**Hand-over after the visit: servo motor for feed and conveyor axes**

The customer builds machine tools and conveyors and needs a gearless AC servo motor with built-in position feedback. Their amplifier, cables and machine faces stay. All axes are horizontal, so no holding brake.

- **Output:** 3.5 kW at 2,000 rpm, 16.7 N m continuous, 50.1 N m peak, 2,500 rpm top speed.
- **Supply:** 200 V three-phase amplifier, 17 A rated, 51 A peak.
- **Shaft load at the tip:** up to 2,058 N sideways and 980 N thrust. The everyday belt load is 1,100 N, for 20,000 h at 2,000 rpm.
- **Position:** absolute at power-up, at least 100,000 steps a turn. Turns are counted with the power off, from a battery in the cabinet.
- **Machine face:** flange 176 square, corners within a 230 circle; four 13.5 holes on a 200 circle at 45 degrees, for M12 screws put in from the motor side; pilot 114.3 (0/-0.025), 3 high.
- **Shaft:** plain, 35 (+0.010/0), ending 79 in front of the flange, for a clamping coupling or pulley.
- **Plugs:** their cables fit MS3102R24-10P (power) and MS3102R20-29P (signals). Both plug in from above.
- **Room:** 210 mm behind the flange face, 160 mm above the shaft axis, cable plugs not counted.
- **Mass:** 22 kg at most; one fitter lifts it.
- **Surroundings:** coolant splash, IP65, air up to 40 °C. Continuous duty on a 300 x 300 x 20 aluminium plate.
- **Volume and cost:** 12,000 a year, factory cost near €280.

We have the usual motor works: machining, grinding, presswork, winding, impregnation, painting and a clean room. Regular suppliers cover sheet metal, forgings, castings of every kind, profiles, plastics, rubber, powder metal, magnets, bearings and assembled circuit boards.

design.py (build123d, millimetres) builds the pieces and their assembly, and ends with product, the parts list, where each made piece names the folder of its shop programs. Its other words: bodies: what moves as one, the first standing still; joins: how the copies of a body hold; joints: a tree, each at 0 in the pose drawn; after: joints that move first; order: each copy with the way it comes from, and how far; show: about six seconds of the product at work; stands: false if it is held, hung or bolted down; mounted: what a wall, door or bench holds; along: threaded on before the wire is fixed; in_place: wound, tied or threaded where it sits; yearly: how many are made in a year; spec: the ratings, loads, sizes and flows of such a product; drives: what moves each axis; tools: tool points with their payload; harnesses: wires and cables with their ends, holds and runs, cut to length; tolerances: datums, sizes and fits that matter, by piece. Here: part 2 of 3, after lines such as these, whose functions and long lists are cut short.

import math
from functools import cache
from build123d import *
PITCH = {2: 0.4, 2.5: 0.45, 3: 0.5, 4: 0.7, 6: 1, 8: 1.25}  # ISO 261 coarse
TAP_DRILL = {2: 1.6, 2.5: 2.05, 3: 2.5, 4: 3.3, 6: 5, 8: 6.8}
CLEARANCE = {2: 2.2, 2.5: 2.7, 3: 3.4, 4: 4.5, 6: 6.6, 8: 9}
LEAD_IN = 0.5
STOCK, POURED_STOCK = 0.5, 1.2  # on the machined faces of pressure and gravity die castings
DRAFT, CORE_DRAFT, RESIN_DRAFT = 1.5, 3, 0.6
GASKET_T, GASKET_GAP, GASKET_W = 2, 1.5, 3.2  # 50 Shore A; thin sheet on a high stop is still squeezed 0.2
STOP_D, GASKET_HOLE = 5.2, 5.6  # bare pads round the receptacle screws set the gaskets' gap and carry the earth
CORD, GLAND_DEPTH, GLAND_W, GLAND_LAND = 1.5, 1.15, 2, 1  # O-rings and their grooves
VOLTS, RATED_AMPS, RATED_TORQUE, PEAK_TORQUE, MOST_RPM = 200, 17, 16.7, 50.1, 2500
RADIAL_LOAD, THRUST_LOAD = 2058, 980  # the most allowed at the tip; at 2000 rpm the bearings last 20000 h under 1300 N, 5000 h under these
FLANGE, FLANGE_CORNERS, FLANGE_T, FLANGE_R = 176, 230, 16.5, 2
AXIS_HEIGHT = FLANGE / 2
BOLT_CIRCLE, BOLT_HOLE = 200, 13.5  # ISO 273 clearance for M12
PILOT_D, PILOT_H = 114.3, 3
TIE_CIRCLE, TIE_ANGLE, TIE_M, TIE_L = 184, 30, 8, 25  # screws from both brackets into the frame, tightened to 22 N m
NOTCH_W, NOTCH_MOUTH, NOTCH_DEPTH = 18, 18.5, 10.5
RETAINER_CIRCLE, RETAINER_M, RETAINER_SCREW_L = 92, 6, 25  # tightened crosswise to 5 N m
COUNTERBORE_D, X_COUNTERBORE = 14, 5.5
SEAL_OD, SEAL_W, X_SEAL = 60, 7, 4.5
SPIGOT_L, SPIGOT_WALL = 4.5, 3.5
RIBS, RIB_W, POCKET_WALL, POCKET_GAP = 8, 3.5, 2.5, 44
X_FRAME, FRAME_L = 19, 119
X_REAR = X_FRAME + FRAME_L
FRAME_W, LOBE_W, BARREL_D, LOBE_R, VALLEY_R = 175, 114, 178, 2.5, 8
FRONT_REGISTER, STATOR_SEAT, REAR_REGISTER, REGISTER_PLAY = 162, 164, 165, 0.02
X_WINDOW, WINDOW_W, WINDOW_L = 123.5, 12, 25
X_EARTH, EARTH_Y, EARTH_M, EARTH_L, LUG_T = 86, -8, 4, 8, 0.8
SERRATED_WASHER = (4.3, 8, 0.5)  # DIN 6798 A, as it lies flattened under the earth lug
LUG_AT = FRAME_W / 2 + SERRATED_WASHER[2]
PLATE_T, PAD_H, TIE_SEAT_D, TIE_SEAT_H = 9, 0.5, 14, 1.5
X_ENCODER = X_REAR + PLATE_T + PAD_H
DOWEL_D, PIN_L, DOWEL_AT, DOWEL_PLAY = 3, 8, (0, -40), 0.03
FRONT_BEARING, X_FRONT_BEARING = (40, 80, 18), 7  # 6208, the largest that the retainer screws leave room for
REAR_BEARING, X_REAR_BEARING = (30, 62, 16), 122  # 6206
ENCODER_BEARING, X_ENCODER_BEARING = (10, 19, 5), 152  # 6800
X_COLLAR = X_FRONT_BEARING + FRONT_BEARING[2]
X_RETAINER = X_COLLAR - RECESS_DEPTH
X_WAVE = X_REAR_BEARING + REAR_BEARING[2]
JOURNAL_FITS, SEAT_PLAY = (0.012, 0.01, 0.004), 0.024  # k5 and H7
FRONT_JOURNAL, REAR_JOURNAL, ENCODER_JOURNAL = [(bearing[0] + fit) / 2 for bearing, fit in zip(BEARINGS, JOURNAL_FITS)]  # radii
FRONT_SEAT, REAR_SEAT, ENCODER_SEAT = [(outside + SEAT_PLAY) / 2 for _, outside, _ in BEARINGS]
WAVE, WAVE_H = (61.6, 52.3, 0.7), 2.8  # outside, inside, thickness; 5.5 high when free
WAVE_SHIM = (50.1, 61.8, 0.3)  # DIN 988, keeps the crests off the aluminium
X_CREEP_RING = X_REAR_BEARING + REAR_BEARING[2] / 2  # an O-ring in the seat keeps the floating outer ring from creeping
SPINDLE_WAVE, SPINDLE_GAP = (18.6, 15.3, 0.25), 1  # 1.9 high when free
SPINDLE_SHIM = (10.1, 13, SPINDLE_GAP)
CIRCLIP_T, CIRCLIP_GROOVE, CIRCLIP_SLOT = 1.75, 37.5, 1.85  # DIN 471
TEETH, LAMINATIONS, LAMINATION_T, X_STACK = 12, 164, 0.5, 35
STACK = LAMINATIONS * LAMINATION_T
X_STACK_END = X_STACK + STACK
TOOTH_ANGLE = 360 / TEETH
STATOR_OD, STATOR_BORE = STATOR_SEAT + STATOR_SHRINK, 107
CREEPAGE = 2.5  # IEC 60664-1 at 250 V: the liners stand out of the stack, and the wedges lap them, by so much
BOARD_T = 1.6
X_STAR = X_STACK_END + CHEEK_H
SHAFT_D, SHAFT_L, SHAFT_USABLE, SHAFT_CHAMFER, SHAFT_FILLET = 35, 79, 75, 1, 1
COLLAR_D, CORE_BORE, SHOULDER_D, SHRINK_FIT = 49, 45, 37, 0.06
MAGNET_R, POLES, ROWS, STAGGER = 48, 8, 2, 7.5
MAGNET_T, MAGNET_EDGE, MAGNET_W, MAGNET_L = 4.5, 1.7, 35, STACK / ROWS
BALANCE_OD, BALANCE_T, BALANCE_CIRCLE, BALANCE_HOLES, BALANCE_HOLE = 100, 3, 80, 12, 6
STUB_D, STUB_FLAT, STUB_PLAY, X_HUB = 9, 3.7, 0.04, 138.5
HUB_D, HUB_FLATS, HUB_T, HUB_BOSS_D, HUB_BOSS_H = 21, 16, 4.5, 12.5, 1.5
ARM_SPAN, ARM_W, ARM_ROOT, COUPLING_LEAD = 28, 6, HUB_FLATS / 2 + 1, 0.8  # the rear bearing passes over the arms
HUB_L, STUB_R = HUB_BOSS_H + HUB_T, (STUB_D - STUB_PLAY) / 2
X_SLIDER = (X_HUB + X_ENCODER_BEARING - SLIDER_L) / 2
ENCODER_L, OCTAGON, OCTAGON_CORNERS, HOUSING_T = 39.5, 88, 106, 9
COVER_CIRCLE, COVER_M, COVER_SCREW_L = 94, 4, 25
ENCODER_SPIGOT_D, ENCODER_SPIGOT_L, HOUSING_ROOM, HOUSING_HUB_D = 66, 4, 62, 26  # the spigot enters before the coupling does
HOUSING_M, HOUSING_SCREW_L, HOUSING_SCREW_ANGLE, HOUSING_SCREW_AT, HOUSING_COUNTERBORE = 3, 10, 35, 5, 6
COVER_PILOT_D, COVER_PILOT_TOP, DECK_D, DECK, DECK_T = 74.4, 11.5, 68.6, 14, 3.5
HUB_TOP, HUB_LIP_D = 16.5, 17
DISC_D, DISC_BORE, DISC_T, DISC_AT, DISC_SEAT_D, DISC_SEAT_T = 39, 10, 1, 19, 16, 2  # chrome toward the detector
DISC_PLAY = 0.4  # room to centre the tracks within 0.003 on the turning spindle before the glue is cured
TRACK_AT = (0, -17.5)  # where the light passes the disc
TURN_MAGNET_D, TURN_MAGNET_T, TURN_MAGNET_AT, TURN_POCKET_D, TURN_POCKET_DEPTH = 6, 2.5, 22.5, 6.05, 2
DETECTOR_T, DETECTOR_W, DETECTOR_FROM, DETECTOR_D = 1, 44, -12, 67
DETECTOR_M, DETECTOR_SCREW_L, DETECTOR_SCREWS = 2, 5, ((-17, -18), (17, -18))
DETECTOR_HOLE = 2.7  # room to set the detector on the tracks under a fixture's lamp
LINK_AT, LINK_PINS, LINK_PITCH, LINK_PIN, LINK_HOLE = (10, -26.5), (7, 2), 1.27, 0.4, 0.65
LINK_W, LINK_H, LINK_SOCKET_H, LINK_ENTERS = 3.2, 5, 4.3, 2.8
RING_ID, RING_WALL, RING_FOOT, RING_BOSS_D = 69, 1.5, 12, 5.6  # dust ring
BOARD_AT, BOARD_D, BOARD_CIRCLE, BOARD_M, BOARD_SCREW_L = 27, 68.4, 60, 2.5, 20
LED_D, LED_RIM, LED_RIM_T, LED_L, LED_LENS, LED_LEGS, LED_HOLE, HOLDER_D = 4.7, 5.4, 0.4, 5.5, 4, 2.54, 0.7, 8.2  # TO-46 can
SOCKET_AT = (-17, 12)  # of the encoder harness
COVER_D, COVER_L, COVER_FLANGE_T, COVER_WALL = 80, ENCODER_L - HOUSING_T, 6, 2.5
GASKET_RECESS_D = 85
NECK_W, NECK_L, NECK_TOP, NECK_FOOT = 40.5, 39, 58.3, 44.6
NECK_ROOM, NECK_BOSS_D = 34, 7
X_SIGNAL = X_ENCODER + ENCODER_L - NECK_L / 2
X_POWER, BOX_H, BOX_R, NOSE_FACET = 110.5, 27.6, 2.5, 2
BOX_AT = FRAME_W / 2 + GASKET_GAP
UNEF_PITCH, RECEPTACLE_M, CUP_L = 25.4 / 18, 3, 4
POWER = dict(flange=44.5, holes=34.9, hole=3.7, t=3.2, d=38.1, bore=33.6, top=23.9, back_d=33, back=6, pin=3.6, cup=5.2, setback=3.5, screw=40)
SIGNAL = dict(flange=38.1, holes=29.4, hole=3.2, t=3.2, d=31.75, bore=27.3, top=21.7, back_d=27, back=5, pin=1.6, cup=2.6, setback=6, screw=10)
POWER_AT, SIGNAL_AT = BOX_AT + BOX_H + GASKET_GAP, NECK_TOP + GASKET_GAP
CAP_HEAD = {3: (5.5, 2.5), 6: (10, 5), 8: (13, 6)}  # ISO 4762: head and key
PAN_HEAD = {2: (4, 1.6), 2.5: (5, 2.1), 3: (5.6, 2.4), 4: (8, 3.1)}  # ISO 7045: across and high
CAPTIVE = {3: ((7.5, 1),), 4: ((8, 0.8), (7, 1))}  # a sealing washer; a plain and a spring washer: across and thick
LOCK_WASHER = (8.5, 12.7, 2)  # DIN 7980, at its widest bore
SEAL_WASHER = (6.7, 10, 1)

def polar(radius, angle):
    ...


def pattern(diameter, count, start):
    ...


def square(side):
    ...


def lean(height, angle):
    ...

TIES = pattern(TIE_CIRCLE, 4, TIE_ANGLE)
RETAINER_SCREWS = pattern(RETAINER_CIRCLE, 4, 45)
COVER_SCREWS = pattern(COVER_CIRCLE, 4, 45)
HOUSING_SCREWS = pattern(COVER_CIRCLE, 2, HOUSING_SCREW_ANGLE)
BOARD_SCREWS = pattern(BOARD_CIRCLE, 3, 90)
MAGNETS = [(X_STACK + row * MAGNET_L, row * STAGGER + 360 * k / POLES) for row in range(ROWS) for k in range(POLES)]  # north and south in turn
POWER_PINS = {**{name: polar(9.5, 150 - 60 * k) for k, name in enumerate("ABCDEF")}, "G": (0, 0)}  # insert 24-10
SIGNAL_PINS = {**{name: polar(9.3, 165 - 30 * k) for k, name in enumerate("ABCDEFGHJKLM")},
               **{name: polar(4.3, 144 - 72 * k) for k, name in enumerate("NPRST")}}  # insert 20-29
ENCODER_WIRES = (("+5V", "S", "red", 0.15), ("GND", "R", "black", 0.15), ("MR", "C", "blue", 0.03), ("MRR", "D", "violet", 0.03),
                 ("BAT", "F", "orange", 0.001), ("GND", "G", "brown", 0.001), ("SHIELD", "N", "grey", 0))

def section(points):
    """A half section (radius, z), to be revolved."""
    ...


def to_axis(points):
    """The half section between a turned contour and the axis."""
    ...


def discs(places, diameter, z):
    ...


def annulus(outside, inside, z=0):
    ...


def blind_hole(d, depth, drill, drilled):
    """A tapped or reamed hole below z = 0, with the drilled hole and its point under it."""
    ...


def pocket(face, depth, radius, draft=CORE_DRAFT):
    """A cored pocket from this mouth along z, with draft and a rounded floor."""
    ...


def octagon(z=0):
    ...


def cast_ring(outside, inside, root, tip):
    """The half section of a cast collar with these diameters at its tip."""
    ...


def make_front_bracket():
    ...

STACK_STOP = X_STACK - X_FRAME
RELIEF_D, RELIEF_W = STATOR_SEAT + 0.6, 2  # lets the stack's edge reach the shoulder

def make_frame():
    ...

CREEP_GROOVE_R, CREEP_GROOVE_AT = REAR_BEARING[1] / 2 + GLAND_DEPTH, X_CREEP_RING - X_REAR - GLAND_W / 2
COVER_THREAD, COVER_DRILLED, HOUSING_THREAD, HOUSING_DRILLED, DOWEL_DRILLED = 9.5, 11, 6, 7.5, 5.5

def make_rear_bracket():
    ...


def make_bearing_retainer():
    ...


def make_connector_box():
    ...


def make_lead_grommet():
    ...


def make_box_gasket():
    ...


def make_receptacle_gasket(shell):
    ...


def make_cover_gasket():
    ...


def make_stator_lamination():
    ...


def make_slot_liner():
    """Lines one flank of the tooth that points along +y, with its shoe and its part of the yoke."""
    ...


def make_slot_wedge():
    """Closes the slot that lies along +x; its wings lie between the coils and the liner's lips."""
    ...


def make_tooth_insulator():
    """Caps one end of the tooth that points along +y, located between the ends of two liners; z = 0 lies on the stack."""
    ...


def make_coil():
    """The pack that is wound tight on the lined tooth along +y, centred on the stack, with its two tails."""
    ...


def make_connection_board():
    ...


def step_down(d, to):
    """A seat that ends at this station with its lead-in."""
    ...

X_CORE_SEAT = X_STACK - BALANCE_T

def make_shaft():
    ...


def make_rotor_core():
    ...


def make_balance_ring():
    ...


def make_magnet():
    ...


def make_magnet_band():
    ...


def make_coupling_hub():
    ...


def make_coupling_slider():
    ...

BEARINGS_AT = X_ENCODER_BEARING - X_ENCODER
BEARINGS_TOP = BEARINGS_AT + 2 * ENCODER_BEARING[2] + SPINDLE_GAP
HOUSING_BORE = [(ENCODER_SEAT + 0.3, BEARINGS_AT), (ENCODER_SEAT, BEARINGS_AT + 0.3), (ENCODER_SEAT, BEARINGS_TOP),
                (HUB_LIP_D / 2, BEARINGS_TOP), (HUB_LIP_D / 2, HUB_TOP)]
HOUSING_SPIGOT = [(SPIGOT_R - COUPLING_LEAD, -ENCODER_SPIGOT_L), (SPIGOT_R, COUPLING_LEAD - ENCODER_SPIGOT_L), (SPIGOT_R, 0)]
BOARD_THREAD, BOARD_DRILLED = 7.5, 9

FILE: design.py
@cache
def encoder_housing_casting():
    top, ceiling, nose, tip = HUB_TOP + STOCK, DECK - DECK_T, BEARINGS_AT, -ENCODER_SPIGOT_L - STOCK
    hub, room, seat, lip = HOUSING_HUB_D / 2, HOUSING_ROOM / 2, ENCODER_BEARING[1] / 2 - STOCK / 2, HUB_LIP_D / 2 - STOCK
    with BuildSketch(Plane.XY.offset(-STOCK)) as bays:
        Circle(room - 0.5)
        Circle(hub - 0.5, mode=Mode.SUBTRACT)
        with PolarLocations(room / 2, len(BOARD_SCREWS), 90):
            Rectangle(room, RIB_W + 1, mode=Mode.SUBTRACT)
        fillet([v for v in bays.vertices() if abs(v.Y) > 1], 2.5)
    with BuildSketch(Plane.XY.offset(-STOCK)) as rim:
        Rectangle(OCTAGON - 2 * POCKET_WALL, OCTAGON - 2 * POCKET_WALL)
        Rectangle(OCTAGON_CORNERS - 2 * POCKET_WALL, OCTAGON_CORNERS - 2 * POCKET_WALL, rotation=45, mode=Mode.INTERSECT)
        Circle(ENCODER_SPIGOT_D / 2 + GLAND_W + 1, mode=Mode.SUBTRACT)
        with PolarLocations(COVER_CIRCLE / 2, 4, 45):
            Rectangle(OCTAGON / 2, CLEARANCE[COVER_M] + POCKET_WALL, mode=Mode.SUBTRACT)
        with PolarLocations(COVER_CIRCLE / 2, 2, HOUSING_SCREW_ANGLE), Locations((-HOUSING_COUNTERBORE / 2 - 1.5, HOUSING_COUNTERBORE)):
            Rectangle(OCTAGON / 4, OCTAGON / 4, align=(Align.MIN, Align.MAX), mode=Mode.SUBTRACT)
        with Locations(DOWEL_AT):
            Rectangle(2 * DOWEL_D, OCTAGON / 2, mode=Mode.SUBTRACT)
        fillet([v for v in rim.vertices() if abs(v.Y) > 1], 1.8)
    with BuildPart() as casting:
        extrude(octagon(HOUSING_T), HOUSING_T + STOCK, dir=(0, 0, -1), taper=DRAFT)
        revolve(to_axis([(COVER_PILOT_D / 2, HOUSING_T), (COVER_PILOT_D / 2 - 0.2, COVER_PILOT_TOP), (DECK_D / 2, COVER_PILOT_TOP), (DECK_D / 2 - 0.2, DECK),
                         (hub, DECK), (hub - 0.2, top)]), Axis.Z)
        extrude(discs(DETECTOR_SCREWS, RING_BOSS_D, DECK), top - DECK, taper=2 * CORE_DRAFT)
        revolve(cast_ring(ENCODER_SPIGOT_D + 2 * STOCK, HOUSING_ROOM, -STOCK, tip), Axis.Z)
        for bay in bays.sketch.faces():
            add(pocket(bay, ceiling + STOCK, 1.5), mode=Mode.SUBTRACT)
        for mouth in rim.sketch.faces():
            add(pocket(mouth, HOUSING_T + STOCK - DECK_T, 1), mode=Mode.SUBTRACT)
        for places, d in ((COVER_SCREWS, COVER_M), (HOUSING_SCREWS, HOUSING_M)):
            extrude(discs(places, CLEARANCE[d] - 0.3, -STOCK), HOUSING_T + STOCK, taper=CORE_DRAFT, mode=Mode.SUBTRACT)
        revolve(to_axis([(ARM_SPAN / 2 + 8, -STOCK), (ARM_SPAN / 2 + 4, nose)]), Axis.Z, mode=Mode.SUBTRACT)
        revolve(to_axis([(seat, nose), (seat - STOCK, BEARINGS_TOP - STOCK), (lip + 0.2, BEARINGS_TOP - STOCK), (lip, top)]), Axis.Z, mode=Mode.SUBTRACT)
    return casting.part


def make_encoder_housing():
    with BuildPart() as housing:
        add(encoder_housing_casting())
        revolve(to_axis([*HOUSING_SPIGOT, (OCTAGON, 0), (OCTAGON, HUB_TOP)]), Axis.Z, mode=Mode.INTERSECT)
        revolve(to_axis(HOUSING_BORE), Axis.Z, mode=Mode.SUBTRACT)
        extrude(discs(COVER_SCREWS, CLEARANCE[COVER_M], 0), HOUSING_T, mode=Mode.SUBTRACT)
        extrude(discs(HOUSING_SCREWS, CLEARANCE[HOUSING_M], 0), HOUSING_T, mode=Mode.SUBTRACT)
        extrude(discs(HOUSING_SCREWS, HOUSING_COUNTERBORE, HOUSING_SCREW_AT), HOUSING_T, mode=Mode.SUBTRACT)
        extrude(discs(DETECTOR_SCREWS, DETECTOR_M, HUB_TOP), HOUSING_T - HUB_TOP, mode=Mode.SUBTRACT)
        with Locations(*[(x, y, DECK) for x, y in BOARD_SCREWS]):
            add(blind_hole(BOARD_M, BOARD_THREAD, TAP_DRILL[BOARD_M], BOARD_DRILLED), mode=Mode.SUBTRACT)
        with Locations(Pos(*DOWEL_AT) * Rot(X=180)):
            add(blind_hole(DOWEL_D + DOWEL_PLAY, PIN_L / 2 + 0.5, DOWEL_D - 0.2, DOWEL_DRILLED), mode=Mode.SUBTRACT)
    return housing.part


ENCODER_SHAFT = [(STUB_R - LEAD_IN, BEARINGS_AT - HUB_L), (STUB_R, BEARINGS_AT - HUB_L + LEAD_IN),
                 (STUB_R, BEARINGS_AT + 0.2), (ENCODER_JOURNAL, BEARINGS_AT + 0.8),
                 (ENCODER_JOURNAL, BEARINGS_TOP), (HUB_BOSS_D / 2, BEARINGS_TOP), (HUB_BOSS_D / 2, DISC_AT - DISC_SEAT_T),
                 (DISC_SEAT_D / 2, DISC_AT - DISC_SEAT_T), (DISC_SEAT_D / 2, DISC_AT), ((DISC_BORE - DISC_PLAY) / 2, DISC_AT),
                 *step_down(DISC_BORE - DISC_PLAY, TURN_MAGNET_AT + TURN_POCKET_DEPTH)]


def make_encoder_shaft():
    with BuildPart() as shaft:
        revolve(to_axis(ENCODER_SHAFT), Axis.Z)
        extrude(discs([(0, 0)], TURN_POCKET_D, TURN_MAGNET_AT), TURN_POCKET_DEPTH, mode=Mode.SUBTRACT)
        with Locations((0, STUB_FLAT, BEARINGS_AT + 0.2)):
            Box(STUB_D, STUB_D, STUB_D, align=(Align.CENTER, Align.MIN, Align.MAX), mode=Mode.SUBTRACT)
    return shaft.part


def make_code_disc():
    with BuildPart() as disc:
        extrude(annulus(DISC_D, DISC_BORE), DISC_T)
        chamfer(disc.edges().filter_by(GeomType.CIRCLE), 0.2)
    return disc.part


def make_dust_ring():
    """Closes the disc's room, and carries the emitter and the main board, whose seat is z = 0."""
    inner, outer, deep = RING_ID / 2, RING_ID / 2 + RING_WALL + 0.2, BOARD_AT - RING_FOOT
    low, high = lean(deep, RESIN_DRAFT), lean(BOARD_T, 2)
    with BuildPart() as ring:
        revolve(section([(inner + low, -deep), (outer - low, -deep), (outer, 0), (outer - high, BOARD_T), (inner + high, BOARD_T), (inner, 0)]), Axis.Z)
        extrude(discs(BOARD_SCREWS, RING_BOSS_D, 0), BOARD_AT - DECK, dir=(0, 0, -1), taper=RESIN_DRAFT)
        with BuildSketch():
            with PolarLocations(inner - 0.7, len(BOARD_SCREWS), 90):
                Rectangle(3.4, RING_WALL)
        extrude(amount=BOARD_AT - DECK - 1, dir=(0, 0, -1), taper=RESIN_DRAFT)
        with BuildSketch():
            with Locations(TRACK_AT):
                Rectangle(HOLDER_D - 0.6, inner + 0.8 + TRACK_AT[1], align=(Align.CENTER, Align.MAX))
        extrude(amount=2, dir=(0, 0, -1), taper=2)
        extrude(discs([TRACK_AT], HOLDER_D, 0), LED_L + 0.5, dir=(0, 0, -1), taper=RESIN_DRAFT)
        extrude(discs([TRACK_AT], LED_D + 0.25, 0), LED_L + 0.5, dir=(0, 0, -1), taper=RESIN_DRAFT, mode=Mode.SUBTRACT)
        extrude(discs([TRACK_AT], LED_RIM + 0.3, 0), LED_RIM_T + 0.05, dir=(0, 0, -1), taper=2, mode=Mode.SUBTRACT)
        extrude(discs(BOARD_SCREWS, CLEARANCE[BOARD_M] + 0.3, 0), BOARD_AT - DECK, dir=(0, 0, -1), taper=RESIN_DRAFT, mode=Mode.SUBTRACT)
    return ring.part


def make_detector_board():
    with BuildPart() as board:
        with BuildSketch():
            Circle(DETECTOR_D / 2)
            with Locations((0, DETECTOR_FROM)):
                Rectangle(DETECTOR_W, DETECTOR_D, align=(Align.CENTER, Align.MAX), mode=Mode.INTERSECT)
            with Locations(*DETECTOR_SCREWS):
                Circle(DETECTOR_HOLE / 2, mode=Mode.SUBTRACT)
            with Locations(LINK_AT), GridLocations(LINK_PITCH, LINK_PITCH, *LINK_PINS):
                Circle(LINK_HOLE / 2, mode=Mode.SUBTRACT)
        extrude(amount=DETECTOR_T)
    return board.part


def make_encoder_board():
    with BuildPart() as board:
        with BuildSketch():
            Circle(BOARD_D / 2)
            with Locations(*BOARD_SCREWS):
                Circle(CLEARANCE[BOARD_M] / 2, mode=Mode.SUBTRACT)
            with Locations(LINK_AT), GridLocations(LINK_PITCH, LINK_PITCH, *LINK_PINS):
                Circle(LINK_HOLE / 2, mode=Mode.SUBTRACT)
            with Locations(TRACK_AT), GridLocations(LED_LEGS, 0, 2, 1):
                Circle(LED_HOLE / 2, mode=Mode.SUBTRACT)
        extrude(amount=BOARD_T)
    return board.part


def link_pins(side, z):
    with BuildSketch(Plane.XY.offset(z)) as pins:
        with GridLocations(LINK_PITCH, LINK_PITCH, *LINK_PINS):
            Rectangle(side, side)
    return pins.sketch


def make_board_link():
    """A stacking header; z = 0 lies on the detector board."""
    tail, tip = -DETECTOR_T - 0.8, BOARD_AT - LINK_SOCKET_H + LINK_ENTERS - HUB_TOP - DETECTOR_T
    with BuildPart() as link:
        with Locations((0, 0, LINK_H / 2)):
            Box(LINK_PINS[0] * LINK_PITCH, LINK_W, LINK_H)
        extrude(link_pins(LINK_PIN, tail), tip - tail)
    return link.part


def make_link_socket():
    """Hangs under the main board, whose underside is z = 0."""
    with BuildPart() as socket:
        with Locations((0, 0, -LINK_SOCKET_H / 2)):
            Box(LINK_PINS[0] * LINK_PITCH + LINK_PIN, LINK_W, LINK_SOCKET_H)
        extrude(link_pins(LINK_PIN, -LINK_SOCKET_H), LINK_ENTERS + 0.7, mode=Mode.SUBTRACT)
        chamfer([edge for wire in socket.faces().sort_by(Axis.Z)[0].inner_wires() for edge in wire.edges()], 0.35)
        extrude(link_pins(LINK_PIN, 0), BOARD_T + 0.8)
    return socket.part


def make_emitter():
    with BuildPart() as led:
        extrude(discs([(0, 0)], LED_D, 0), LED_L - 1)
        extrude(discs([(0, 0)], LED_RIM, 0), LED_RIM_T)
        with Locations((0, 0, LED_L - LED_LENS / 2)):
            Sphere(LED_LENS / 2)
        extrude(discs(pattern(LED_LEGS, 2, 0), 0.45, 0), -BOARD_T - 1)
    return led.part


def make_turn_magnet():
    with BuildPart() as magnet:
        extrude(discs([(0, 0)], TURN_MAGNET_D, 0), TURN_MAGNET_T)
        chamfer(magnet.edges().filter_by(GeomType.CIRCLE), 0.15)
    return magnet.part


NECK_MIDDLE = COVER_L - NECK_L / 2
NECK_FACE = Plane((0, NECK_TOP, NECK_MIDDLE), x_dir=(0, 0, 1), z_dir=(0, 1, 0))
NECK_THREAD, NECK_DRILLED = 7, 8.5


@cache
def neck_core():
    """The room under the encoder receptacle, and the wires' way from it into the cup."""
    span, depth, ledge = SIGNAL["holes"] / 2, NECK_TOP - NECK_FOOT - COVER_WALL, GASKET_GAP + COVER_WALL
    with BuildSketch(NECK_FACE) as room:
        Rectangle(NECK_ROOM, 2 * span - NECK_BOSS_D)
        Rectangle(2 * span - NECK_BOSS_D, NECK_ROOM)
        fillet(room.vertices(), 2.5)
    with BuildPart() as core:
        extrude(room.sketch, depth, dir=(0, -1, 0), taper=CORE_DRAFT)
        with BuildSketch(NECK_FACE.offset(-depth)) as way:
            with Locations((ledge - NECK_MIDDLE, 0)):
                for reach, across in ((NECK_ROOM / 2, 2 * span - NECK_BOSS_D), (span - NECK_BOSS_D / 2, NECK_ROOM)):
                    Rectangle(reach - 0.8 + NECK_MIDDLE - ledge, across - 1.6, align=(Align.MIN, Align.CENTER))
            fillet(way.vertices(), 2.5)
        extrude(amount=16, dir=(0, -1, 0), taper=DRAFT)
    return core.part


@cache
def cup_core():
    with BuildPart() as core:
        add(pocket(discs([(0, 0)], COVER_D - 2 * COVER_WALL, 0).face(), COVER_L - COVER_WALL, 1.5, DRAFT))
        extrude(discs([(0, 0)], GASKET_RECESS_D, 0), GASKET_GAP, taper=2 * CORE_DRAFT)
    return core.part


@cache
def encoder_cover_casting():
    beyond = NECK_TOP + 5
    with BuildPart() as casting:
        with BuildSketch() as keyhole:
            Circle(COVER_D / 2 + 0.3)
            Rectangle(NECK_W, beyond, align=(Align.CENTER, Align.MIN))
            fillet([v for v in keyhole.vertices() if 1 < v.Y < NECK_FOOT], 2)
        extrude(amount=COVER_L, taper=1)
        fillet(casting.faces().sort_by(Axis.Z)[-1].edges(), 1.5)
        extrude(octagon(), COVER_FLANGE_T, taper=DRAFT)
        with BuildSketch():
            with Locations((0, NECK_FOOT)):
                Rectangle(NECK_W, beyond - NECK_FOOT, align=(Align.CENTER, Align.MIN))
        extrude(amount=NECK_L - COVER_L, dir=(0, 0, -1), taper=DRAFT)
        split(bisect_by=NECK_FACE, keep=Keep.BOTTOM)
        with BuildSketch(NECK_FACE):
            with Locations(*square(SIGNAL["holes"])):
                Circle(STOP_D / 2)
        extrude(amount=GASKET_GAP, taper=2 * CORE_DRAFT)
        add(neck_core(), mode=Mode.SUBTRACT)
        add(cup_core(), mode=Mode.SUBTRACT)
    return casting.part


def make_encoder_cover():
    with BuildPart() as cover:
        add(encoder_cover_casting())
        extrude(discs(COVER_SCREWS, CLEARANCE[COVER_M], 0), COVER_FLANGE_T, mode=Mode.SUBTRACT)
        with Locations(NECK_FACE.offset(GASKET_GAP)), Locations(*square(SIGNAL["holes"])):
            add(blind_hole(RECEPTACLE_M, NECK_THREAD, TAP_DRILL[RECEPTACLE_M], NECK_DRILLED), mode=Mode.SUBTRACT)
    return cover.part


# Bought parts

def make_receptacle(shell):
    """The shell, with the back of its flange on z = 0."""
    r, root, first = shell["d"] / 2, shell["d"] / 2 - 0.7, shell["t"] + 1.5
    turns = int((shell["top"] - first - 2.5) / UNEF_PITCH)
    crests = [(radius, first + (k + part) * UNEF_PITCH) for k in range(turns) for radius, part in ((root, 0.1), (r, 0.4), (r, 0.6), (root, 0.9))]
    with BuildPart() as body:
        with BuildSketch():
            RectangleRounded(shell["flange"], shell["flange"], 4)
            with Locations(*square(shell["holes"])):
                Circle(shell["hole"] / 2, mode=Mode.SUBTRACT)
        extrude(amount=shell["t"])
        revolve(to_axis([(shell["back_d"] / 2, -shell["back"]), (shell["back_d"] / 2, 0), (root, 0), *crests, (root, shell["top"] - 0.6),
                         (root - 0.6, shell["top"])]), Axis.Z)
        revolve(to_axis([(shell["back_d"] / 2 - 2, -shell["back"]), (shell["back_d"] / 2 - 2, shell["t"]), (shell["bore"] / 2, shell["t"]),
                         (shell["bore"] / 2, shell["top"])]), Axis.Z, mode=Mode.SUBTRACT)
        with BuildSketch(Plane.XY.offset(shell["t"])):
            with Locations((0.4 - shell["bore"] / 2, 0)):  # polarising key
                Rectangle(1.8, 2.4)
        extrude(amount=shell["top"] - shell["t"] - 2)
    return body.part


def make_insert(shell, pins):
    with BuildPart() as insert:
        with BuildSketch(Plane.XY.offset(-shell["back"])):
            Circle(shell["back_d"] / 2 - 2)
            with Locations(*pins.values()):
                Circle(shell["pin"] / 2, mode=Mode.SUBTRACT)
        extrude(amount=shell["back"] + shell["t"] + 2)
    return insert.part


def make_contact(shell):
    with BuildPart() as contact:
        revolve(to_axis([(shell["cup"] / 2, -shell["back"] - CUP_L), (shell["cup"] / 2, -shell["back"]), (shell["pin"] / 2, -shell["back"]),
                         (shell["pin"] / 2, shell["top"] - shell["setback"])]), Axis.Z)
        fillet(contact.faces().sort_by(Axis.Z)[-1].edges(), 0.45 * shell["pin"])
    return contact.part


def raceway(bearing):
    """The balls' pitch diameter and their size."""
    bore, outside, _ = bearing
    return (bore + outside) / 2, 0.3 * (outside - bore)


def make_inner_ring(bearing):
    (bore, _, width), (pitch, ball) = bearing, raceway(bearing)
    with BuildPart() as ring:
        extrude(annulus(pitch - 0.6 * ball, bore), width)
        chamfer(ring.edges().filter_by(GeomType.CIRCLE).group_by(SortBy.RADIUS)[0], 0.06 * width)
        with Locations((0, 0, width / 2)):
            Torus(pitch / 2, ball / 2 + 0.03, mode=Mode.SUBTRACT)
    return ring.part


def make_outer_ring(bearing):
    """The outer ring with both seals."""
    (_, outside, width), (pitch, ball) = bearing, raceway(bearing)
    with BuildPart() as ring:
        extrude(annulus(outside, pitch + 0.6 * ball), width)
        chamfer(ring.edges().filter_by(GeomType.CIRCLE).group_by(SortBy.RADIUS)[-1], 0.06 * width)
        for z in (0.04 * width, 0.9 * width):
            extrude(annulus(pitch + ball, pitch - 0.6 * ball + 0.3, z), 0.06 * width)
        with Locations((0, 0, width / 2)):
            Torus(pitch / 2, ball / 2)
    return ring.part


def make_shaft_seal():
    """DIN 3760 A; the open side with the garter spring lies toward +z."""
    r, h, w = FRONT_BEARING[0] / 2, (SEAL_OD - FRONT_BEARING[0]) / 2, SEAL_W
    case = [(0.93, 0), (1, 0.1), (1, 0.9), (0.93, 1), (0.76, 1), (0.72, 0.95), (0.72, 0.28)]
    lip = [(0.3, 0.28), (0.25, 0.42), (0.3, 0.56), (0.3, 0.76), (0.36, 0.8), (0.36, 0.88), (0.3, 0.95), (0.23, 0.95), (0, 0.72), (0.205, 0.28), (0.22, 0)]
    with BuildPart() as seal:
        revolve(section([(r + a * h, b * w) for a, b in case] + [(r + a * w, b * w) for a, b in lip]), Axis.Z)
        with Locations((0, 0, 0.66 * w)):
            Torus(r + 0.34 * w, 0.07 * w)
    return seal.part


def make_wave_washer(size, height):
    outside, inside, thick = size
    rise = (height - thick) / 2
    rims = [Edge.make_spline([(*polar(d / 2, a), rise + polar(rise, 3 * a)[0]) for a in range(0, 360, 10)], periodic=True) for d in (inside, outside)]
    with BuildPart() as washer:
        extrude(Face.make_surface_from_curves(*rims), amount=thick, dir=(0, 0, 1))
    return washer.part


def make_shim(size):
    bore, outside, thick = size
    with BuildPart() as shim:
        extrude(annulus(outside, bore), thick)
    return shim.part


def make_circlip():
    inner, lug, back, eye, wide, gap = CIRCLIP_GROOVE / 2, 6, 4.4, 2.5, 5, 5.6
    across = (gap + wide) / 2
    with BuildPart() as ring:
        with BuildSketch() as flat:
            with Locations((0, 0.2 * back)):
                Circle(inner + 0.8 * back)
            with Locations((-across, -0.6 * inner), (across, -0.6 * inner)):
                Rectangle(wide, inner + lug, align=(Align.CENTER, Align.MAX))
            Circle(inner + lug, mode=Mode.INTERSECT)
            Circle(inner, mode=Mode.SUBTRACT)
            Rectangle(gap, inner + 2 * lug, align=(Align.CENTER, Align.MAX), mode=Mode.SUBTRACT)
            down = math.sqrt((inner + lug - eye) ** 2 - across ** 2)
            with Locations((-across, -down), (across, -down)):
                Circle(eye / 2, mode=Mode.SUBTRACT)
        extrude(amount=CIRCLIP_T)
    return ring.part


def make_o_ring(bore):
    with BuildPart() as ring:
        Torus((bore + CORD) / 2, CORD / 2)
    return ring.part


def make_dowel(d, length):
    with BuildPart() as pin:
        extrude(discs([(0, 0)], d, 0), length)
        chamfer(pin.edges().filter_by(GeomType.CIRCLE), d / 10)
    return pin.part


def make_lock_washer():
    bore, outside, thick = LOCK_WASHER
    with BuildPart() as washer:
        extrude(annulus(outside, bore), thick)
        chamfer(washer.edges().filter_by(GeomType.CIRCLE).group_by(SortBy.RADIUS)[-1], 0.3)
        with Locations(Pos(0, -outside / 2, thick / 2) * Rot(Y=20)):
            Box(0.6, outside - 2, 2 * thick, mode=Mode.SUBTRACT)
    return washer.part


def make_seal_washer():
    bore, outside, thick = SEAL_WASHER
    with BuildPart() as washer:
        extrude(annulus(outside, bore), thick)
    return washer.part


def make_earth_lock_washer():
    bore, outside, thick = SERRATED_WASHER
    with BuildPart() as washer:
        with BuildSketch():
            add(annulus(outside, bore))
            with PolarLocations(outside / 2, 11):
                Rectangle(2, 0.4, mode=Mode.SUBTRACT)
        extrude(amount=thick)
    return washer.part


def make_cap_screw(d, length):
    head, key = CAP_HEAD[d]
    with BuildPart() as screw:
        revolve(to_axis([(d / 2 - 0.6, -length), (d / 2, 0.6 - length), (d / 2, 0), (head / 2, 0), (head / 2, 0.9 * d), (head / 2 - 0.085 * d, d)]), Axis.Z)
        with BuildSketch(Plane.XY.offset(d)):
            RegularPolygon(key / 2, 6, major_radius=False)
        extrude(amount=-0.55 * d, mode=Mode.SUBTRACT)
    return screw.part


def washers(d):
    return sum(thick for _, thick in CAPTIVE[d])


def make_pan_screw(d, length, captive=False):
    """z = 0 is the face that bears on the work: the head's, or that of its captive washers."""
    (head, high), under = PAN_HEAD[d], washers(d) if captive else 0
    with BuildPart() as screw:
        extrude(discs([(0, 0)], head, under), high)
        fillet(screw.edges().sort_by(Axis.Z)[-1], 0.55 * high)
        revolve(to_axis([(0.38 * d, under - length), (d / 2, under - length + 0.12 * d), (d / 2, under)]), Axis.Z)
        if captive:
            for k, (across, thick) in enumerate(CAPTIVE[d]):
                extrude(discs([(0, 0)], across, k * CAPTIVE[d][0][1]), thick)
        with BuildSketch(Plane.XY.offset(under + high)):
            Rectangle(0.55 * head, 0.2 * d)
            Rectangle(0.2 * d, 0.55 * head)
        extrude(amount=-0.6 * high, mode=Mode.SUBTRACT)
    return screw.part


def station(x, turn=0):
    """On the shaft's axis, with the piece's z along it."""
    return Pos(x, 0, AXIS_HEIGHT) * Plane.YZ.location * Rot(Z=turn)


def upright(x, height, y=0):
    """At a height above the shaft's axis."""
    return Pos(x, y, AXIS_HEIGHT + height)


FLIP = Rot(Y=180)
SQUEEZE = (GASKET_T - GASKET_GAP) / 2
FRONT_O_RING, REAR_O_RING, CREEP_RING = FRONT_REGISTER - 2.5, REAR_REGISTER - 2.5, REAR_BEARING[1] - 0.5

if __name__ == "__main__":
    lamination, liner, wedge, insulator, coil = make_stator_lamination(), make_slot_liner(), make_slot_wedge(), make_tooth_insulator(), make_coil()
    magnet, band, balance_ring, hub = make_magnet(), make_magnet_band(), make_balance_ring(), make_coupling_hub()
    small_inner, small_outer = make_inner_ring(ENCODER_BEARING), make_outer_ring(ENCODER_BEARING)
    tie_screw, lock_washer, retainer_screw = make_cap_screw(TIE_M, TIE_L), make_lock_washer(), make_cap_screw(RETAINER_M, RETAINER_SCREW_L)
    box_screw, neck_screw = make_pan_screw(RECEPTACLE_M, POWER["screw"], True), make_pan_screw(RECEPTACLE_M, SIGNAL["screw"], True)
    cover_screw, housing_screw, seal_washer = make_pan_screw(COVER_M, COVER_SCREW_L, True), make_cap_screw(HOUSING_M, HOUSING_SCREW_L), make_seal_washer()
    board_screw, detector_screw = make_pan_screw(BOARD_M, BOARD_SCREW_L), make_pan_screw(DETECTOR_M, DETECTOR_SCREW_L)
    power_contact, signal_contact = make_contact(POWER), make_contact(SIGNAL)
    teeth = [k * TOOTH_ANGLE for k in range(TEETH)]
    spindle = [station(X_ENCODER_BEARING + k * (ENCODER_BEARING[2] + SPINDLE_GAP)) for k in range(2)]
    tie_seats = [station(x) * Pos(*at) * way for x, way in ((NOTCH_DEPTH, FLIP), (X_REAR + PLATE_T + TIE_SEAT_H, Rot())) for at in TIES]
    retainer_seats = [station(X_COUNTERBORE) * Pos(*at) * FLIP for at in RETAINER_SCREWS]
    power, signal, encoder = upright(X_POWER, POWER_AT), upright(X_SIGNAL, SIGNAL_AT), station(X_ENCODER)

    assembly = Compound(children=[
        station(X_FRAME) * make_frame(),  # Frame-1
        station(0) * make_front_bracket(),  # Front bracket-1
        station(X_REAR) * make_rear_bracket(),  # Rear bracket-1
        station(X_RETAINER) * make_bearing_retainer(),  # Bearing retainer-1
        *[seat * lock_washer for seat in tie_seats],  # Lock washer
        *[seat * Pos(Z=LOCK_WASHER[2]) * tie_screw for seat in tie_seats],  # Bracket screw
        *[seat * seal_washer for seat in retainer_seats],  # Seal washer
        *[seat * Pos(Z=SEAL_WASHER[2]) * retainer_screw for seat in retainer_seats],  # Retainer screw
        station(X_SEAL) * FLIP * make_shaft_seal(),  # Shaft seal-1
        station(X_FRAME + GLAND_LAND + GLAND_W / 2) * make_o_ring(FRONT_O_RING),  # Front O-ring-1
        station(X_REAR - GLAND_LAND - GLAND_W / 2) * make_o_ring(REAR_O_RING),  # Rear O-ring-1
        *[station(X_STACK + k * LAMINATION_T) * lamination for k in range(LAMINATIONS)],  # Stator lamination
        *[station(x, turn) * way * liner for x, way in ((X_STACK - CREEPAGE, Rot()), (X_STACK_END + CREEPAGE, FLIP)) for turn in teeth],  # Slot liner
        *[station(X_STACK - CREEPAGE, turn + 90 - TOOTH_ANGLE / 2) * wedge for turn in teeth],  # Slot wedge
        *[station(x, turn) * way * insulator for x, way in ((X_STACK, FLIP), (X_STACK_END, Rot())) for turn in teeth],  # Tooth insulator
        *[station(X_STACK + STACK / 2, turn) * coil for turn in teeth],  # Coil
        station(X_STAR) * make_connection_board(),  # Connection board-1
        station(0) * make_shaft(),  # Shaft-1
        station(X_STACK) * make_rotor_core(),  # Rotor core-1
        *[station(*place) * magnet for place in MAGNETS],  # Magnet
        *[station(X_STACK + row * MAGNET_L, row * STAGGER) * band for row in range(ROWS)],  # Magnet band
        *[station(x) * balance_ring for x in (X_CORE_SEAT, X_STACK_END)],  # Balance ring
        station(X_FRONT_BEARING) * make_inner_ring(FRONT_BEARING),  # Front bearing inner-1
        station(X_FRONT_BEARING) * make_outer_ring(FRONT_BEARING),  # Front bearing outer-1
        station(X_FRONT_BEARING - CIRCLIP_T) * make_circlip(),  # Circlip-1
        station(X_REAR_BEARING) * make_inner_ring(REAR_BEARING),  # Rear bearing inner-1
        station(X_REAR_BEARING) * make_outer_ring(REAR_BEARING),  # Rear bearing outer-1
        station(X_WAVE) * make_wave_washer(WAVE, WAVE_H),  # Wave washer-1
        station(X_WAVE + WAVE_H) * make_shim(WAVE_SHIM),  # Bearing shim-1

        station(X_CREEP_RING) * make_o_ring(CREEP_RING),  # Bearing O-ring-1
        station(X_HUB) * hub,  # Coupling hub-1
        station(X_ENCODER_BEARING, 90) * FLIP * hub,  # Coupling hub-2
        station(X_SLIDER) * make_coupling_slider(),  # Coupling slider-1
        encoder * make_encoder_housing(),  # Encoder housing-1
        encoder * Pos(Z=-GLAND_DEPTH / 2) * make_o_ring(ENCODER_SPIGOT_D),  # Encoder O-ring-1
        encoder * Pos(*DOWEL_AT, -PIN_L / 2) * make_dowel(DOWEL_D, PIN_L),  # Encoder dowel-1
        *[encoder * Pos(*at, HOUSING_SCREW_AT) * housing_screw for at in HOUSING_SCREWS],  # Housing screw
        *[place * small_inner for place in spindle],  # Encoder bearing inner
        *[place * small_outer for place in spindle],  # Encoder bearing outer
        spindle[1] * Pos(Z=-SPINDLE_GAP) * make_shim(SPINDLE_SHIM),  # Spindle shim-1
        spindle[1] * Pos(Z=-SPINDLE_GAP) * make_wave_washer(SPINDLE_WAVE, SPINDLE_GAP),  # Spindle wave washer-1
        station(X_ENCODER, 90) * make_encoder_shaft(),  # Encoder shaft-1
        encoder * Pos(Z=DISC_AT) * make_code_disc(),  # Code disc-1
        encoder * Pos(Z=TURN_MAGNET_AT) * make_turn_magnet(),  # Turn magnet-1
        encoder * Pos(Z=HUB_TOP) * make_detector_board(),  # Detector board-1
        *[encoder * Pos(*at, HUB_TOP + DETECTOR_T) * detector_screw for at in DETECTOR_SCREWS],  # Detector screw
        encoder * Pos(*LINK_AT, HUB_TOP + DETECTOR_T) * make_board_link(),  # Board link-1
        encoder * Pos(*LINK_AT, BOARD_AT) * make_link_socket(),  # Link socket-1
        encoder * Pos(Z=BOARD_AT) * make_dust_ring(),  # Dust ring-1
        encoder * Pos(*TRACK_AT, BOARD_AT) * FLIP * make_emitter(),  # Emitter-1
        encoder * Pos(Z=BOARD_AT) * make_encoder_board(),  # Encoder board-1
        *[encoder * Pos(*at, BOARD_AT + BOARD_T) * board_screw for at in BOARD_SCREWS],  # Board screw
        encoder * Pos(Z=HOUSING_T - SQUEEZE) * make_cover_gasket(),  # Cover gasket-1
        encoder * Pos(Z=HOUSING_T) * make_encoder_cover(),  # Encoder cover-1
        *[encoder * Pos(*at, HOUSING_T + COVER_FLANGE_T) * cover_screw for at in COVER_SCREWS],  # Cover screw
        upright(X_SIGNAL, NECK_TOP - SQUEEZE) * make_receptacle_gasket(SIGNAL),  # Signal gasket-1
        signal * make_receptacle(SIGNAL),  # Signal receptacle-1
        signal * make_insert(SIGNAL, SIGNAL_PINS),  # Signal insert-1
        *[signal * Pos(*at) * signal_contact for at in SIGNAL_PINS.values()],  # Signal contact
        *[signal * Pos(*at, SIGNAL["t"]) * neck_screw for at in square(SIGNAL["holes"])],  # Receptacle screw
        upright(X_WINDOW, FRAME_W / 2) * make_lead_grommet(),  # Lead grommet-1
        upright(X_EARTH, FRAME_W / 2, EARTH_Y) * make_earth_lock_washer(),  # Earth lock washer-1
        upright(X_EARTH, LUG_AT + LUG_T, EARTH_Y) * make_pan_screw(EARTH_M, EARTH_L, True),  # Earth screw-1
        upright(X_POWER, FRAME_W / 2 - SQUEEZE) * make_box_gasket(),  # Box gasket-1
        upright(X_POWER, BOX_AT) * make_connector_box(),  # Connector box-1
        upright(X_POWER, BOX_AT + BOX_H - SQUEEZE) * make_receptacle_gasket(POWER),  # Power gasket-1
        power * make_receptacle(POWER),  # Power receptacle-1
        power * make_insert(POWER, POWER_PINS),  # Power insert-1
        *[power * Pos(*at) * power_contact for at in POWER_PINS.values()],  # Power contact
        *[power * Pos(*at, POWER["t"]) * box_screw for at in square(POWER["holes"])],  # Box screw
    ])


def copies(name, last, first=1):
    return [f"{name}-{k}" for k in range(first, last + 1)]


def made(name, material, finish):
    return {name: {"folder": name.lower().replace(" ", "_"), "material": material, "finish": finish}}


def captive_screw(d, length, finish):
    under = "captive bonded sealing washer and locking patch" if len(CAPTIVE[d]) == 1 else "captive spring and plain washers, JIS B 1188"
    return {"bought": f"cross recess pan head screw M{d}x{length} with {under}", "material": "steel", "finish": finish,
            "threads": [{"male": True, "d": d, "pitch": PITCH[d], "from": [0, 0, 0], "to": [0, 0, washers(d) - length]}]}


def limits(d, z, size):
    """The band on a diameter about the piece's axis, counted from its size as drawn."""
    return {"at": [0, d / 2, z], "size": size}


def put(names, way, travel):
    return {"put": [names] if isinstance(names, str) else names, "from": way, "travel": travel}


def over_axis(x, y, height):
    return [x, y, AXIS_HEIGHT + height]


def solder_cup(shell, x, height, pin):
    return over_axis(x + pin[0], pin[1], height - shell["back"] - CUP_L)


def power_lead(net, start, letter, colour, length, loop):
    """One lead to a contact of the power receptacle; its loop in the box lets the receptacle be lifted for soldering."""
    contact = f"Power contact-{list(POWER_PINS).index(letter) + 1}"
    return {"name": f"Lead {net}", "after": start.get("on", "Connection board-1"),
            "ends": {"motor": start, "contact": {"on": contact, "by": "solder", "at": solder_cup(POWER, X_POWER, POWER_AT, POWER_PINS[letter]), "out": BELOW}},
            "runs": [["motor", length, *[over_axis(*point) for point in loop], "contact"]],
            "wires": [[net, "motor.1", "contact.1", f"2.5 mm2 PTFE 600 V {colour}", 0 if net == "PE" else RATED_AMPS]]}


def winding(ref):
    return {"board": "Connection board-1", "ref": ref, "out": FRONT}


FRONT, REAR, ABOVE, BELOW = [-1, 0, 0], [1, 0, 0], [0, 0, 1], [0, 0, -1]
PAINT, SHELL_FINISH = "#2f3236 paint", "#2b2d28 paint"
POWER_UNIT, SIGNAL_UNIT = "box receptacle MS3102R24-10P, sealed, 7 contacts, 46 A, 500 V", "box receptacle MS3102R20-29P, sealed, 17 contacts, 13 A"
POWER_PARTS = ["Power receptacle-1", "Power insert-1", *copies("Power contact", len(POWER_PINS))]
SIGNAL_PARTS = ["Signal receptacle-1", "Signal insert-1", *copies("Signal contact", len(SIGNAL_PINS))]
SHEETS = copies("Stator lamination", LAMINATIONS)
TIP = [-SHAFT_L, 0, AXIS_HEIGHT]
SPIGOT_LAND, SPIGOT_BAND = SPIGOT_L - LEAD_IN - GLAND_LAND / 2, [-0.01, REGISTER_PLAY]  # this land centres each bracket in the frame

product = {
    "name": "AC servo motor 3.5 kW, 176 mm flange",
    "yearly": 12000,
    "pieces": {
        **made("Frame", "aluminium 6063-T6", PAINT),
        **made("Front bracket", "aluminium A356", "aluminium"),  # only its turned faces are bright; its edges are painted black
        **made("Rear bracket", "aluminium A380", PAINT),
        **made("Connector box", "aluminium A380", PAINT),
        **made("Encoder housing", "aluminium A380", PAINT),
        **made("Encoder cover", "aluminium A380", PAINT),
        **made("Bearing retainer", "mild steel S235", "zinc steel"),
        **made("Stator lamination", "electrical steel M400-50A", "steel"),
        **made("Slot liner", "PEI", "#ece6d2 plastic"),  # unfilled; the winding is class F, in solvent-free epoxy varnish
        **made("Slot wedge", "PEI", "#ece6d2 plastic"),
        **made("Tooth insulator", "PBT-GF30 V0", "#e6dab8 plastic"),
        **made("Connection board", "FR4", "green plastic"),
        **made("Shaft", "steel C45", "bright steel"),
        **made("Rotor core", "structural steel S355", "steel"),
        **made("Balance ring", "stainless steel 304", "stainless steel"),
        **made("Coupling hub", "sintered steel", "steel"),
        **made("Coupling slider", "PPSU", "black plastic"),  # unfilled, and greased with PFPE
        **made("Encoder shaft", "stainless steel 303", "stainless steel"),
        **made("Dust ring", "PBT-GF30", "black plastic"),
        **made("Detector board", "FR4", "green plastic"),
        **made("Encoder board", "FR4", "green plastic"),
        **made("Lead grommet", "silicone", "black rubber"),
        **made("Box gasket", "rubber NBR", "black rubber"),
        **made("Power gasket", "rubber NBR", "black rubber"),
        **made("Signal gasket", "rubber NBR", "black rubber"),
        **made("Cover gasket", "rubber NBR", "black rubber"),
        "Coil": {"bought": "enamelled copper winding wire 1 mm, grade 2, class 180, 78 turns", "material": "copper", "finish": "copper", "grams": 126},
        "Magnet": {"bought": "sintered NdFeB arc magnet N38SH, 35 x 41 x 4.5, coated", "material": "neodymium", "finish": "nickel", "grams": 39},
        "Magnet band": {"bought": "glass-fibre banding tape, epoxy impregnated", "material": "glass fibre", "finish": "#ddd6ae plastic", "grams": 6},
        "Front bearing inner": {"bought": "deep groove ball bearing 6208-2RZ", "material": "steel", "finish": "bright steel", "grams": 120},
        "Front bearing outer": {"bought": "deep groove ball bearing 6208-2RZ", "material": "steel", "finish": "bright steel", "grams": 250},
        "Rear bearing inner": {"bought": "deep groove ball bearing 6206-2RZ", "material": "steel", "finish": "bright steel", "grams": 65},
        "Rear bearing outer": {"bought": "deep groove ball bearing 6206-2RZ", "material": "steel", "finish": "bright steel", "grams": 135},
        "Encoder bearing inner": {"bought": "BEARING 6800"},
        "Encoder bearing outer": {"bought": "BEARING 6800"},
        "Shaft seal": {"bought": "rotary shaft seal 40 x 60 x 7, type A, fkm", "material": "rubber", "finish": "black rubber", "grams": 25},
        "Wave washer": {"bought": "wave spring washer for bearing 6206, 61.6 x 52.3 x 0.7, 120 N", "material": "spring steel", "finish": "bright steel", "grams": 4.6},
        "Bearing shim": {"bought": "shim washer DIN 988, 50 x 62 x 0.3", "material": "steel", "finish": "bright steel", "grams": 2.4},
        "Spindle wave washer": {"bought": "wave spring washer for bearing 626, 18.6 x 15.3 x 0.25, 25 N", "material": "spring steel", "finish": "bright steel", "grams": 0.17},
        "Spindle shim": {"bought": "precision shim washer 10 x 13 x 1", "material": "steel", "finish": "bright steel", "grams": 0.4},
        "Circlip": {"bought": "shaft circlip DIN 471 40 x 1.75, groove 37.5 x 1.85", "material": "spring steel", "finish": "blackened spring steel", "grams": 6},
        "Front O-ring": {"bought": f"ORING {FRONT_O_RING}x{CORD}"},
        "Rear O-ring": {"bought": f"ORING {REAR_O_RING}x{CORD}"},
        "Encoder O-ring": {"bought": f"ORING {ENCODER_SPIGOT_D}x{CORD}"},
        "Bearing O-ring": {"bought": f"ORING {CREEP_RING}x{CORD}"},
        "Encoder dowel": {"bought": f"ISO2338 {DOWEL_D}x{PIN_L}"},
        "Bracket screw": {"bought": f"ISO4762 M{TIE_M}x{TIE_L}", "finish": "blackened steel"},
        "Retainer screw": {"bought": f"ISO4762 M{RETAINER_M}x{RETAINER_SCREW_L}", "finish": "blackened steel"},
        "Lock washer": {"bought": "spring lock washer M8, DIN 7980, square section, 8.1 x 12.7 x 2", "material": "spring steel", "finish": "blackened steel", "grams": 1.1},
        "Seal washer": {"bought": "bonded seal M6, 6.7 x 10 x 1, steel ring with FKM lip", "material": "steel", "finish": "zinc steel", "grams": 0.25},
        "Housing screw": {"bought": f"ISO4762 M{HOUSING_M}x{HOUSING_SCREW_L}"},
        "Board screw": {"bought": f"ISO7045 M{BOARD_M}x{BOARD_SCREW_L}"},
        "Detector screw": {"bought": f"ISO7045 M{DETECTOR_M}x{DETECTOR_SCREW_L}"},
        "Box screw": captive_screw(RECEPTACLE_M, POWER["screw"], "blackened steel"),
        "Receptacle screw": captive_screw(RECEPTACLE_M, SIGNAL["screw"], "blackened steel"),
        "Cover screw": captive_screw(COVER_M, COVER_SCREW_L, "blackened steel"),
        "Earth screw": captive_screw(EARTH_M, EARTH_L, "zinc steel"),
        "Earth lock washer": {"bought": "serrated lock washer M4, DIN 6798 A, 4.3 x 8 x 0.5", "material": "spring steel", "finish": "zinc steel", "grams": 0.14},
        "Code disc": {"bought": "chrome-on-glass encoder disc 39 x 10 x 1 for iC-PN3924, nonius tracks of 1024, 1023 and 992 lines", "material": "glass",
                      "finish": "clear", "grams": 2.8},
        "Emitter": {"bought": "infrared point-source encoder LED iC-TL85, 850 nm, 50 mA, TO-46 with collimating lens", "material": "steel", "finish": "nickel", "grams": 0.3},
        "Turn magnet": {"bought": "SmCo sensor magnet 6 x 2.5, magnetised across", "material": "samarium cobalt", "finish": "nickel", "grams": 0.6},
        "Board link": {"bought": "board-to-board pin header 2 x 7, 1.27 mm pitch, 5 mm body", "material": "plastic", "finish": "black plastic", "grams": 0.4},
        "Link socket": {"bought": "board-to-board socket strip 2 x 7, 1.27 mm pitch, 4.3 mm high", "material": "plastic", "finish": "black plastic", "grams": 0.3},
        "Power receptacle": {"bought": POWER_UNIT, "material": "aluminium", "finish": SHELL_FINISH, "grams": 26},
        "Power insert": {"bought": POWER_UNIT, "material": "plastic", "finish": "black plastic", "grams": 11},
        "Power contact": {"bought": POWER_UNIT, "material": "brass", "finish": "silver", "grams": 2.8},
        "Signal receptacle": {"bought": SIGNAL_UNIT, "material": "aluminium", "finish": SHELL_FINISH, "grams": 19},
        "Signal insert": {"bought": SIGNAL_UNIT, "material": "plastic", "finish": "black plastic", "grams": 7},
        "Signal contact": {"bought": SIGNAL_UNIT, "material": "brass", "finish": "silver", "grams": 0.5},
    },
    "bodies": {
        "housing": ["Frame-1"],
        "rotor": ["Shaft-1", "Rotor core-1", *copies("Magnet", ROWS * POLES), *copies("Magnet band", ROWS), *copies("Balance ring", 2),
                  "Front bearing inner-1", "Rear bearing inner-1", "Circlip-1", *copies("Coupling hub", 2), "Coupling slider-1",
                  "Encoder shaft-1", *copies("Encoder bearing inner", 2), "Spindle shim-1", "Code disc-1", "Turn magnet-1"],
    },
    "joins": [
        *[[a, b, "weld"] for a, b in zip(SHEETS, SHEETS[1:])],  # laser seams along the grooves
        # The hot frame is shrunk onto every lamination behind the relief
        *[["Frame-1", sheet, "press"] for sheet in SHEETS[round(RELIEF_W / LAMINATION_T):]],
        *[[name, SHEETS[LAMINATIONS // 2], "glue"] for name in copies("Slot liner", 2 * TEETH)],
        *[[a, b, "glue"] for a, b in zip(copies("Slot wedge", TEETH), copies("Slot liner", TEETH))],
        *[[name, SHEETS[0 if k < TEETH else -1], "glue"] for k, name in enumerate(copies("Tooth insulator", 2 * TEETH))],
        *[[f"Coil-{k % TEETH + 1}", name, "glue"] for k, name in enumerate(copies("Tooth insulator", 2 * TEETH))],
        *[[name, "Connection board-1", "solder"] for name in copies("Coil", TEETH)],
        # Core, rings and bearings are warmed and shrunk on
        *[[name, "Shaft-1", "press"] for name in ("Rotor core-1", *copies("Balance ring", 2), "Front bearing inner-1", "Rear bearing inner-1")],
        *[[name, "Rotor core-1", "glue"] for name in copies("Magnet", ROWS * POLES)],  # rubber-toughened epoxy
        *[[f"Magnet band-{k // POLES + 1}", name, "glue"] for k, name in enumerate(copies("Magnet", ROWS * POLES))],
        *[[name, "Encoder shaft-1", "press"] for name in copies("Encoder bearing inner", 2)],
        *[[name, "Encoder housing-1", "glue"] for name in copies("Encoder bearing outer", 2)],  # retaining compound for 175 C, cured under the preload
        ["Coupling hub-1", "Shaft-1", "glue"],  # the same; the flats carry the torque
        ["Coupling hub-2", "Encoder shaft-1", "glue"],
        ["Circlip-1", "Shaft-1", "snap"],
        ["Code disc-1", "Encoder shaft-1", "glue"],
        ["Turn magnet-1", "Encoder shaft-1", "glue"],
        ["Board link-1", "Detector board-1", "solder"],
        ["Link socket-1", "Encoder board-1", "solder"],
        ["Emitter-1", "Encoder board-1", "solder"],
        ["Shaft seal-1", "Front bracket-1", "press"],
        ["Encoder dowel-1", "Rear bracket-1", "press"],
        ["Lead grommet-1", "Frame-1", "snap"],
        # The retainer, housing, board and detector screws are set with thread locker, which is not listed
    ],
    "joints": [{"name": "shaft", "type": "hinge", "on": "housing", "moves": "rotor", "at": [X_FRONT_BEARING + FRONT_BEARING[2] / 2, 0, AXIS_HEIGHT], "axis": [1, 0, 0]}],
    "drives": [{"joint": "shaft", "by": ["Coil-1", "Magnet-3"], "rated": RATED_TORQUE, "peak": PEAK_TORQUE, "speed": MOST_RPM * 6, "brake": False}],
    "tools": [{"on": "Shaft-1", "at": TIP, "payload_kg": round(RADIAL_LOAD / 9.81)}],
    "stands": False,  # it lies steady on a bench, but runs only when bolted on by its flange
    "mounted": ["Front bracket-1"],
    "spec": {"size": [SHAFT_L + X_ENCODER + ENCODER_L, FLANGE, AXIS_HEIGHT + POWER_AT + POWER["top"]], "grams": 19000,
             "mates": [["Front bracket-1", f"PCD {BOLT_CIRCLE}"]], "volts": VOLTS, "watts": 3500, "ip": 65,
             "loads": [{"joint": "shaft", "newton_metres": PEAK_TORQUE},
                       {"on": "Shaft-1", "newtons": RADIAL_LOAD, "way": BELOW, "at": TIP},
                       {"on": "Shaft-1", "newtons": THRUST_LOAD, "way": REAR, "at": TIP}]},
    "tolerances": {
        "Shaft": {"datums": [[0, COLLAR_D / 2 - 1, X_COLLAR], [0, (CORE_BORE + SHRINK_FIT) / 2, X_STACK + STACK / 2]],
                  "features": [limits(SHAFT_D, -SHAFT_L / 2, [0, 0.01]),  # for a clamping coupling
                               limits(2 * FRONT_JOURNAL, (X_FRONT_BEARING + X_COLLAR) / 2, [-0.01, 0.001]),  # 40 k5
                               limits(2 * REAR_JOURNAL, X_CREEP_RING, [-0.008, 0.001]),  # 30 k5
                               limits(CORE_BORE + SHRINK_FIT, X_STACK + STACK / 2, [-0.006, 0.01])]},  # 45 t6
        "Rotor core": {"features": [limits(CORE_BORE, STACK / 2, "H7")]},
        "Balance ring": {"features": [limits(CORE_BORE, BALANCE_T / 2, "JS7")]},
        "Front bracket": {"features": [limits(PILOT_D, -PILOT_H / 2, [-0.025, 0]),
                                       limits(FRONT_REGISTER - REGISTER_PLAY, X_FRAME + SPIGOT_LAND, SPIGOT_BAND),
                                       limits(2 * FRONT_SEAT, (X_FRONT_BEARING + X_COLLAR) / 2, [-SEAT_PLAY, 0.006])]},  # 80 H7
        "Rear bracket": {"features": [limits(REAR_REGISTER - REGISTER_PLAY, -SPIGOT_LAND, SPIGOT_BAND),
                                      *[limits(2 * REAR_SEAT, z, [-SEAT_PLAY, 0.006]) for z in (CREEP_GROOVE_AT - GLAND_W, 0)]]},  # 62 H7
        "Frame": {"features": [limits(STATOR_SEAT, STACK_STOP + STACK / 2, [-0.022, 0.005]),
                               limits(FRONT_REGISTER, SPIGOT_LAND, "H7"), limits(REAR_REGISTER, FRAME_L - SPIGOT_LAND, "H7")]},
        "Stator lamination": {"features": [limits(STATOR_OD, LAMINATION_T / 2, [-0.04, 0.08])]},
        "Encoder shaft": {"datums": [[0, ENCODER_JOURNAL, (BEARINGS_AT + BEARINGS_TOP) / 2]],
                          "features": [limits(2 * ENCODER_JOURNAL, (BEARINGS_AT + BEARINGS_TOP) / 2, [-0.009, 0.001])]},
    },
    # All rails come from the servo amplifier in its cabinet. Its breaker and its overcurrent and overload trips guard the winding;
    # its stop circuit opens the supply and shorts the winding.
    #   U, V, W: 200 V, 17 A rated and 51 A peak, from its inverter by power contacts A, B, C and leads U, V, W to the connection board
    #   PE: by power contact D and lead PE to the earth screw in the frame; brackets, box, cover and shells meet on bare metal
    #   +5V: 0.15 A, by signal contacts S and R and the encoder harness, for interpolator and emitter, and by the board link for the detector
    #   BAT: 3.6 V from its lithium cell, by signal contacts F and G, for the turn counter alone: 0.01 mA at rest, 1 mA while the shaft coasts
    #   +3V3: 40 mA from the encoder board's regulator, for controller, oscillator, level shifter and line driver
    #   MR, MRR: position and temperature, on an RS-485 pair by signal contacts C and D to its encoder input
    "harnesses": [
        power_lead("U", winding("J1"), "A", "red", 90, [(121, -7, 88), (108, -10, 92), (92, -9, 96), (85, -2, 98), (92, 5, 100)]),
        power_lead("V", winding("J2"), "B", "white", 90, [(121, 7, 88), (110, 2, 91), (99, -3, 92), (92, 4, 94), (99, 11, 99)]),
        power_lead("W", winding("J3"), "C", "black", 95, [(121, 0, 88), (112, -5, 96), (99, -7, 100), (93, -1, 102), (103, 3, 97)]),
        power_lead("PE", {"on": "Earth screw-1", "by": f"ring M{EARTH_M}", "at": over_axis(X_EARTH, EARTH_Y, LUG_AT), "out": [0, 1, 0], "row": ABOVE},
                   "D", "green-yellow", 80, [(93, 11, 90), (120, 12, 92), (130, 5, 95), (126, -4, 100)]),
        {"name": "Encoder harness", "after": "@encoder",  # its loop lets the cover off far enough to peel the dab and pull the plug
         "ends": {"board": {"board": "Encoder board-1", "ref": "J1"},
                  "receptacle": {"on": "Signal insert-1", "by": "solder", "at": solder_cup(SIGNAL, X_SIGNAL, SIGNAL_AT, (0, 0)), "out": BELOW,
                                 "pins": {letter: solder_cup(SIGNAL, X_SIGNAL, SIGNAL_AT, SIGNAL_PINS[letter]) for _, letter, *_ in ENCODER_WIRES}}},
         "holds": {"dab": {"by": "glue", "on": "Encoder board-1", "at": over_axis(X_ENCODER + BOARD_AT + 2 * BOARD_T, SOCKET_AT[0], -5), "along": BELOW}},
         "runs": [["board", 11, "dab"],
                  {"via": ["dab", 115, *[over_axis(*point) for point in ((180, -9, -27), (181.5, 0, -15), (181.5, 0, 32))], "receptacle"], "cover": "twisted"}],  # twisted in pairs
         "wires": [[net, f"board.{k}", f"receptacle.{letter}", f"AWG26 PTFE {colour}", amps] for k, (net, letter, colour, amps) in enumerate(ENCODER_WIRES, 1)]},
    ],
    "order": [
        {"group": "stator", "steps": [
            {"put": SHEETS[:1]},
            *[put(sheet, REAR, 5) for sheet in SHEETS[1:]],
            put(copies("Slot liner", 2 * TEETH), REAR, 90),
            put(copies("Tooth insulator", TEETH), FRONT, 20),
            put(copies("Tooth insulator", 2 * TEETH, TEETH + 1), REAR, 20),
            {"put": copies("Coil", TEETH), "in_place": "wound"},
            put(copies("Slot wedge", TEETH), REAR, 110)]},
        {"group": "board with leads", "steps": [{"put": ["Connection board-1"]}]},
        {"group": "front end", "steps": [{"put": ["Front bracket-1"]}, put("Front O-ring-1", REAR, 15)]},
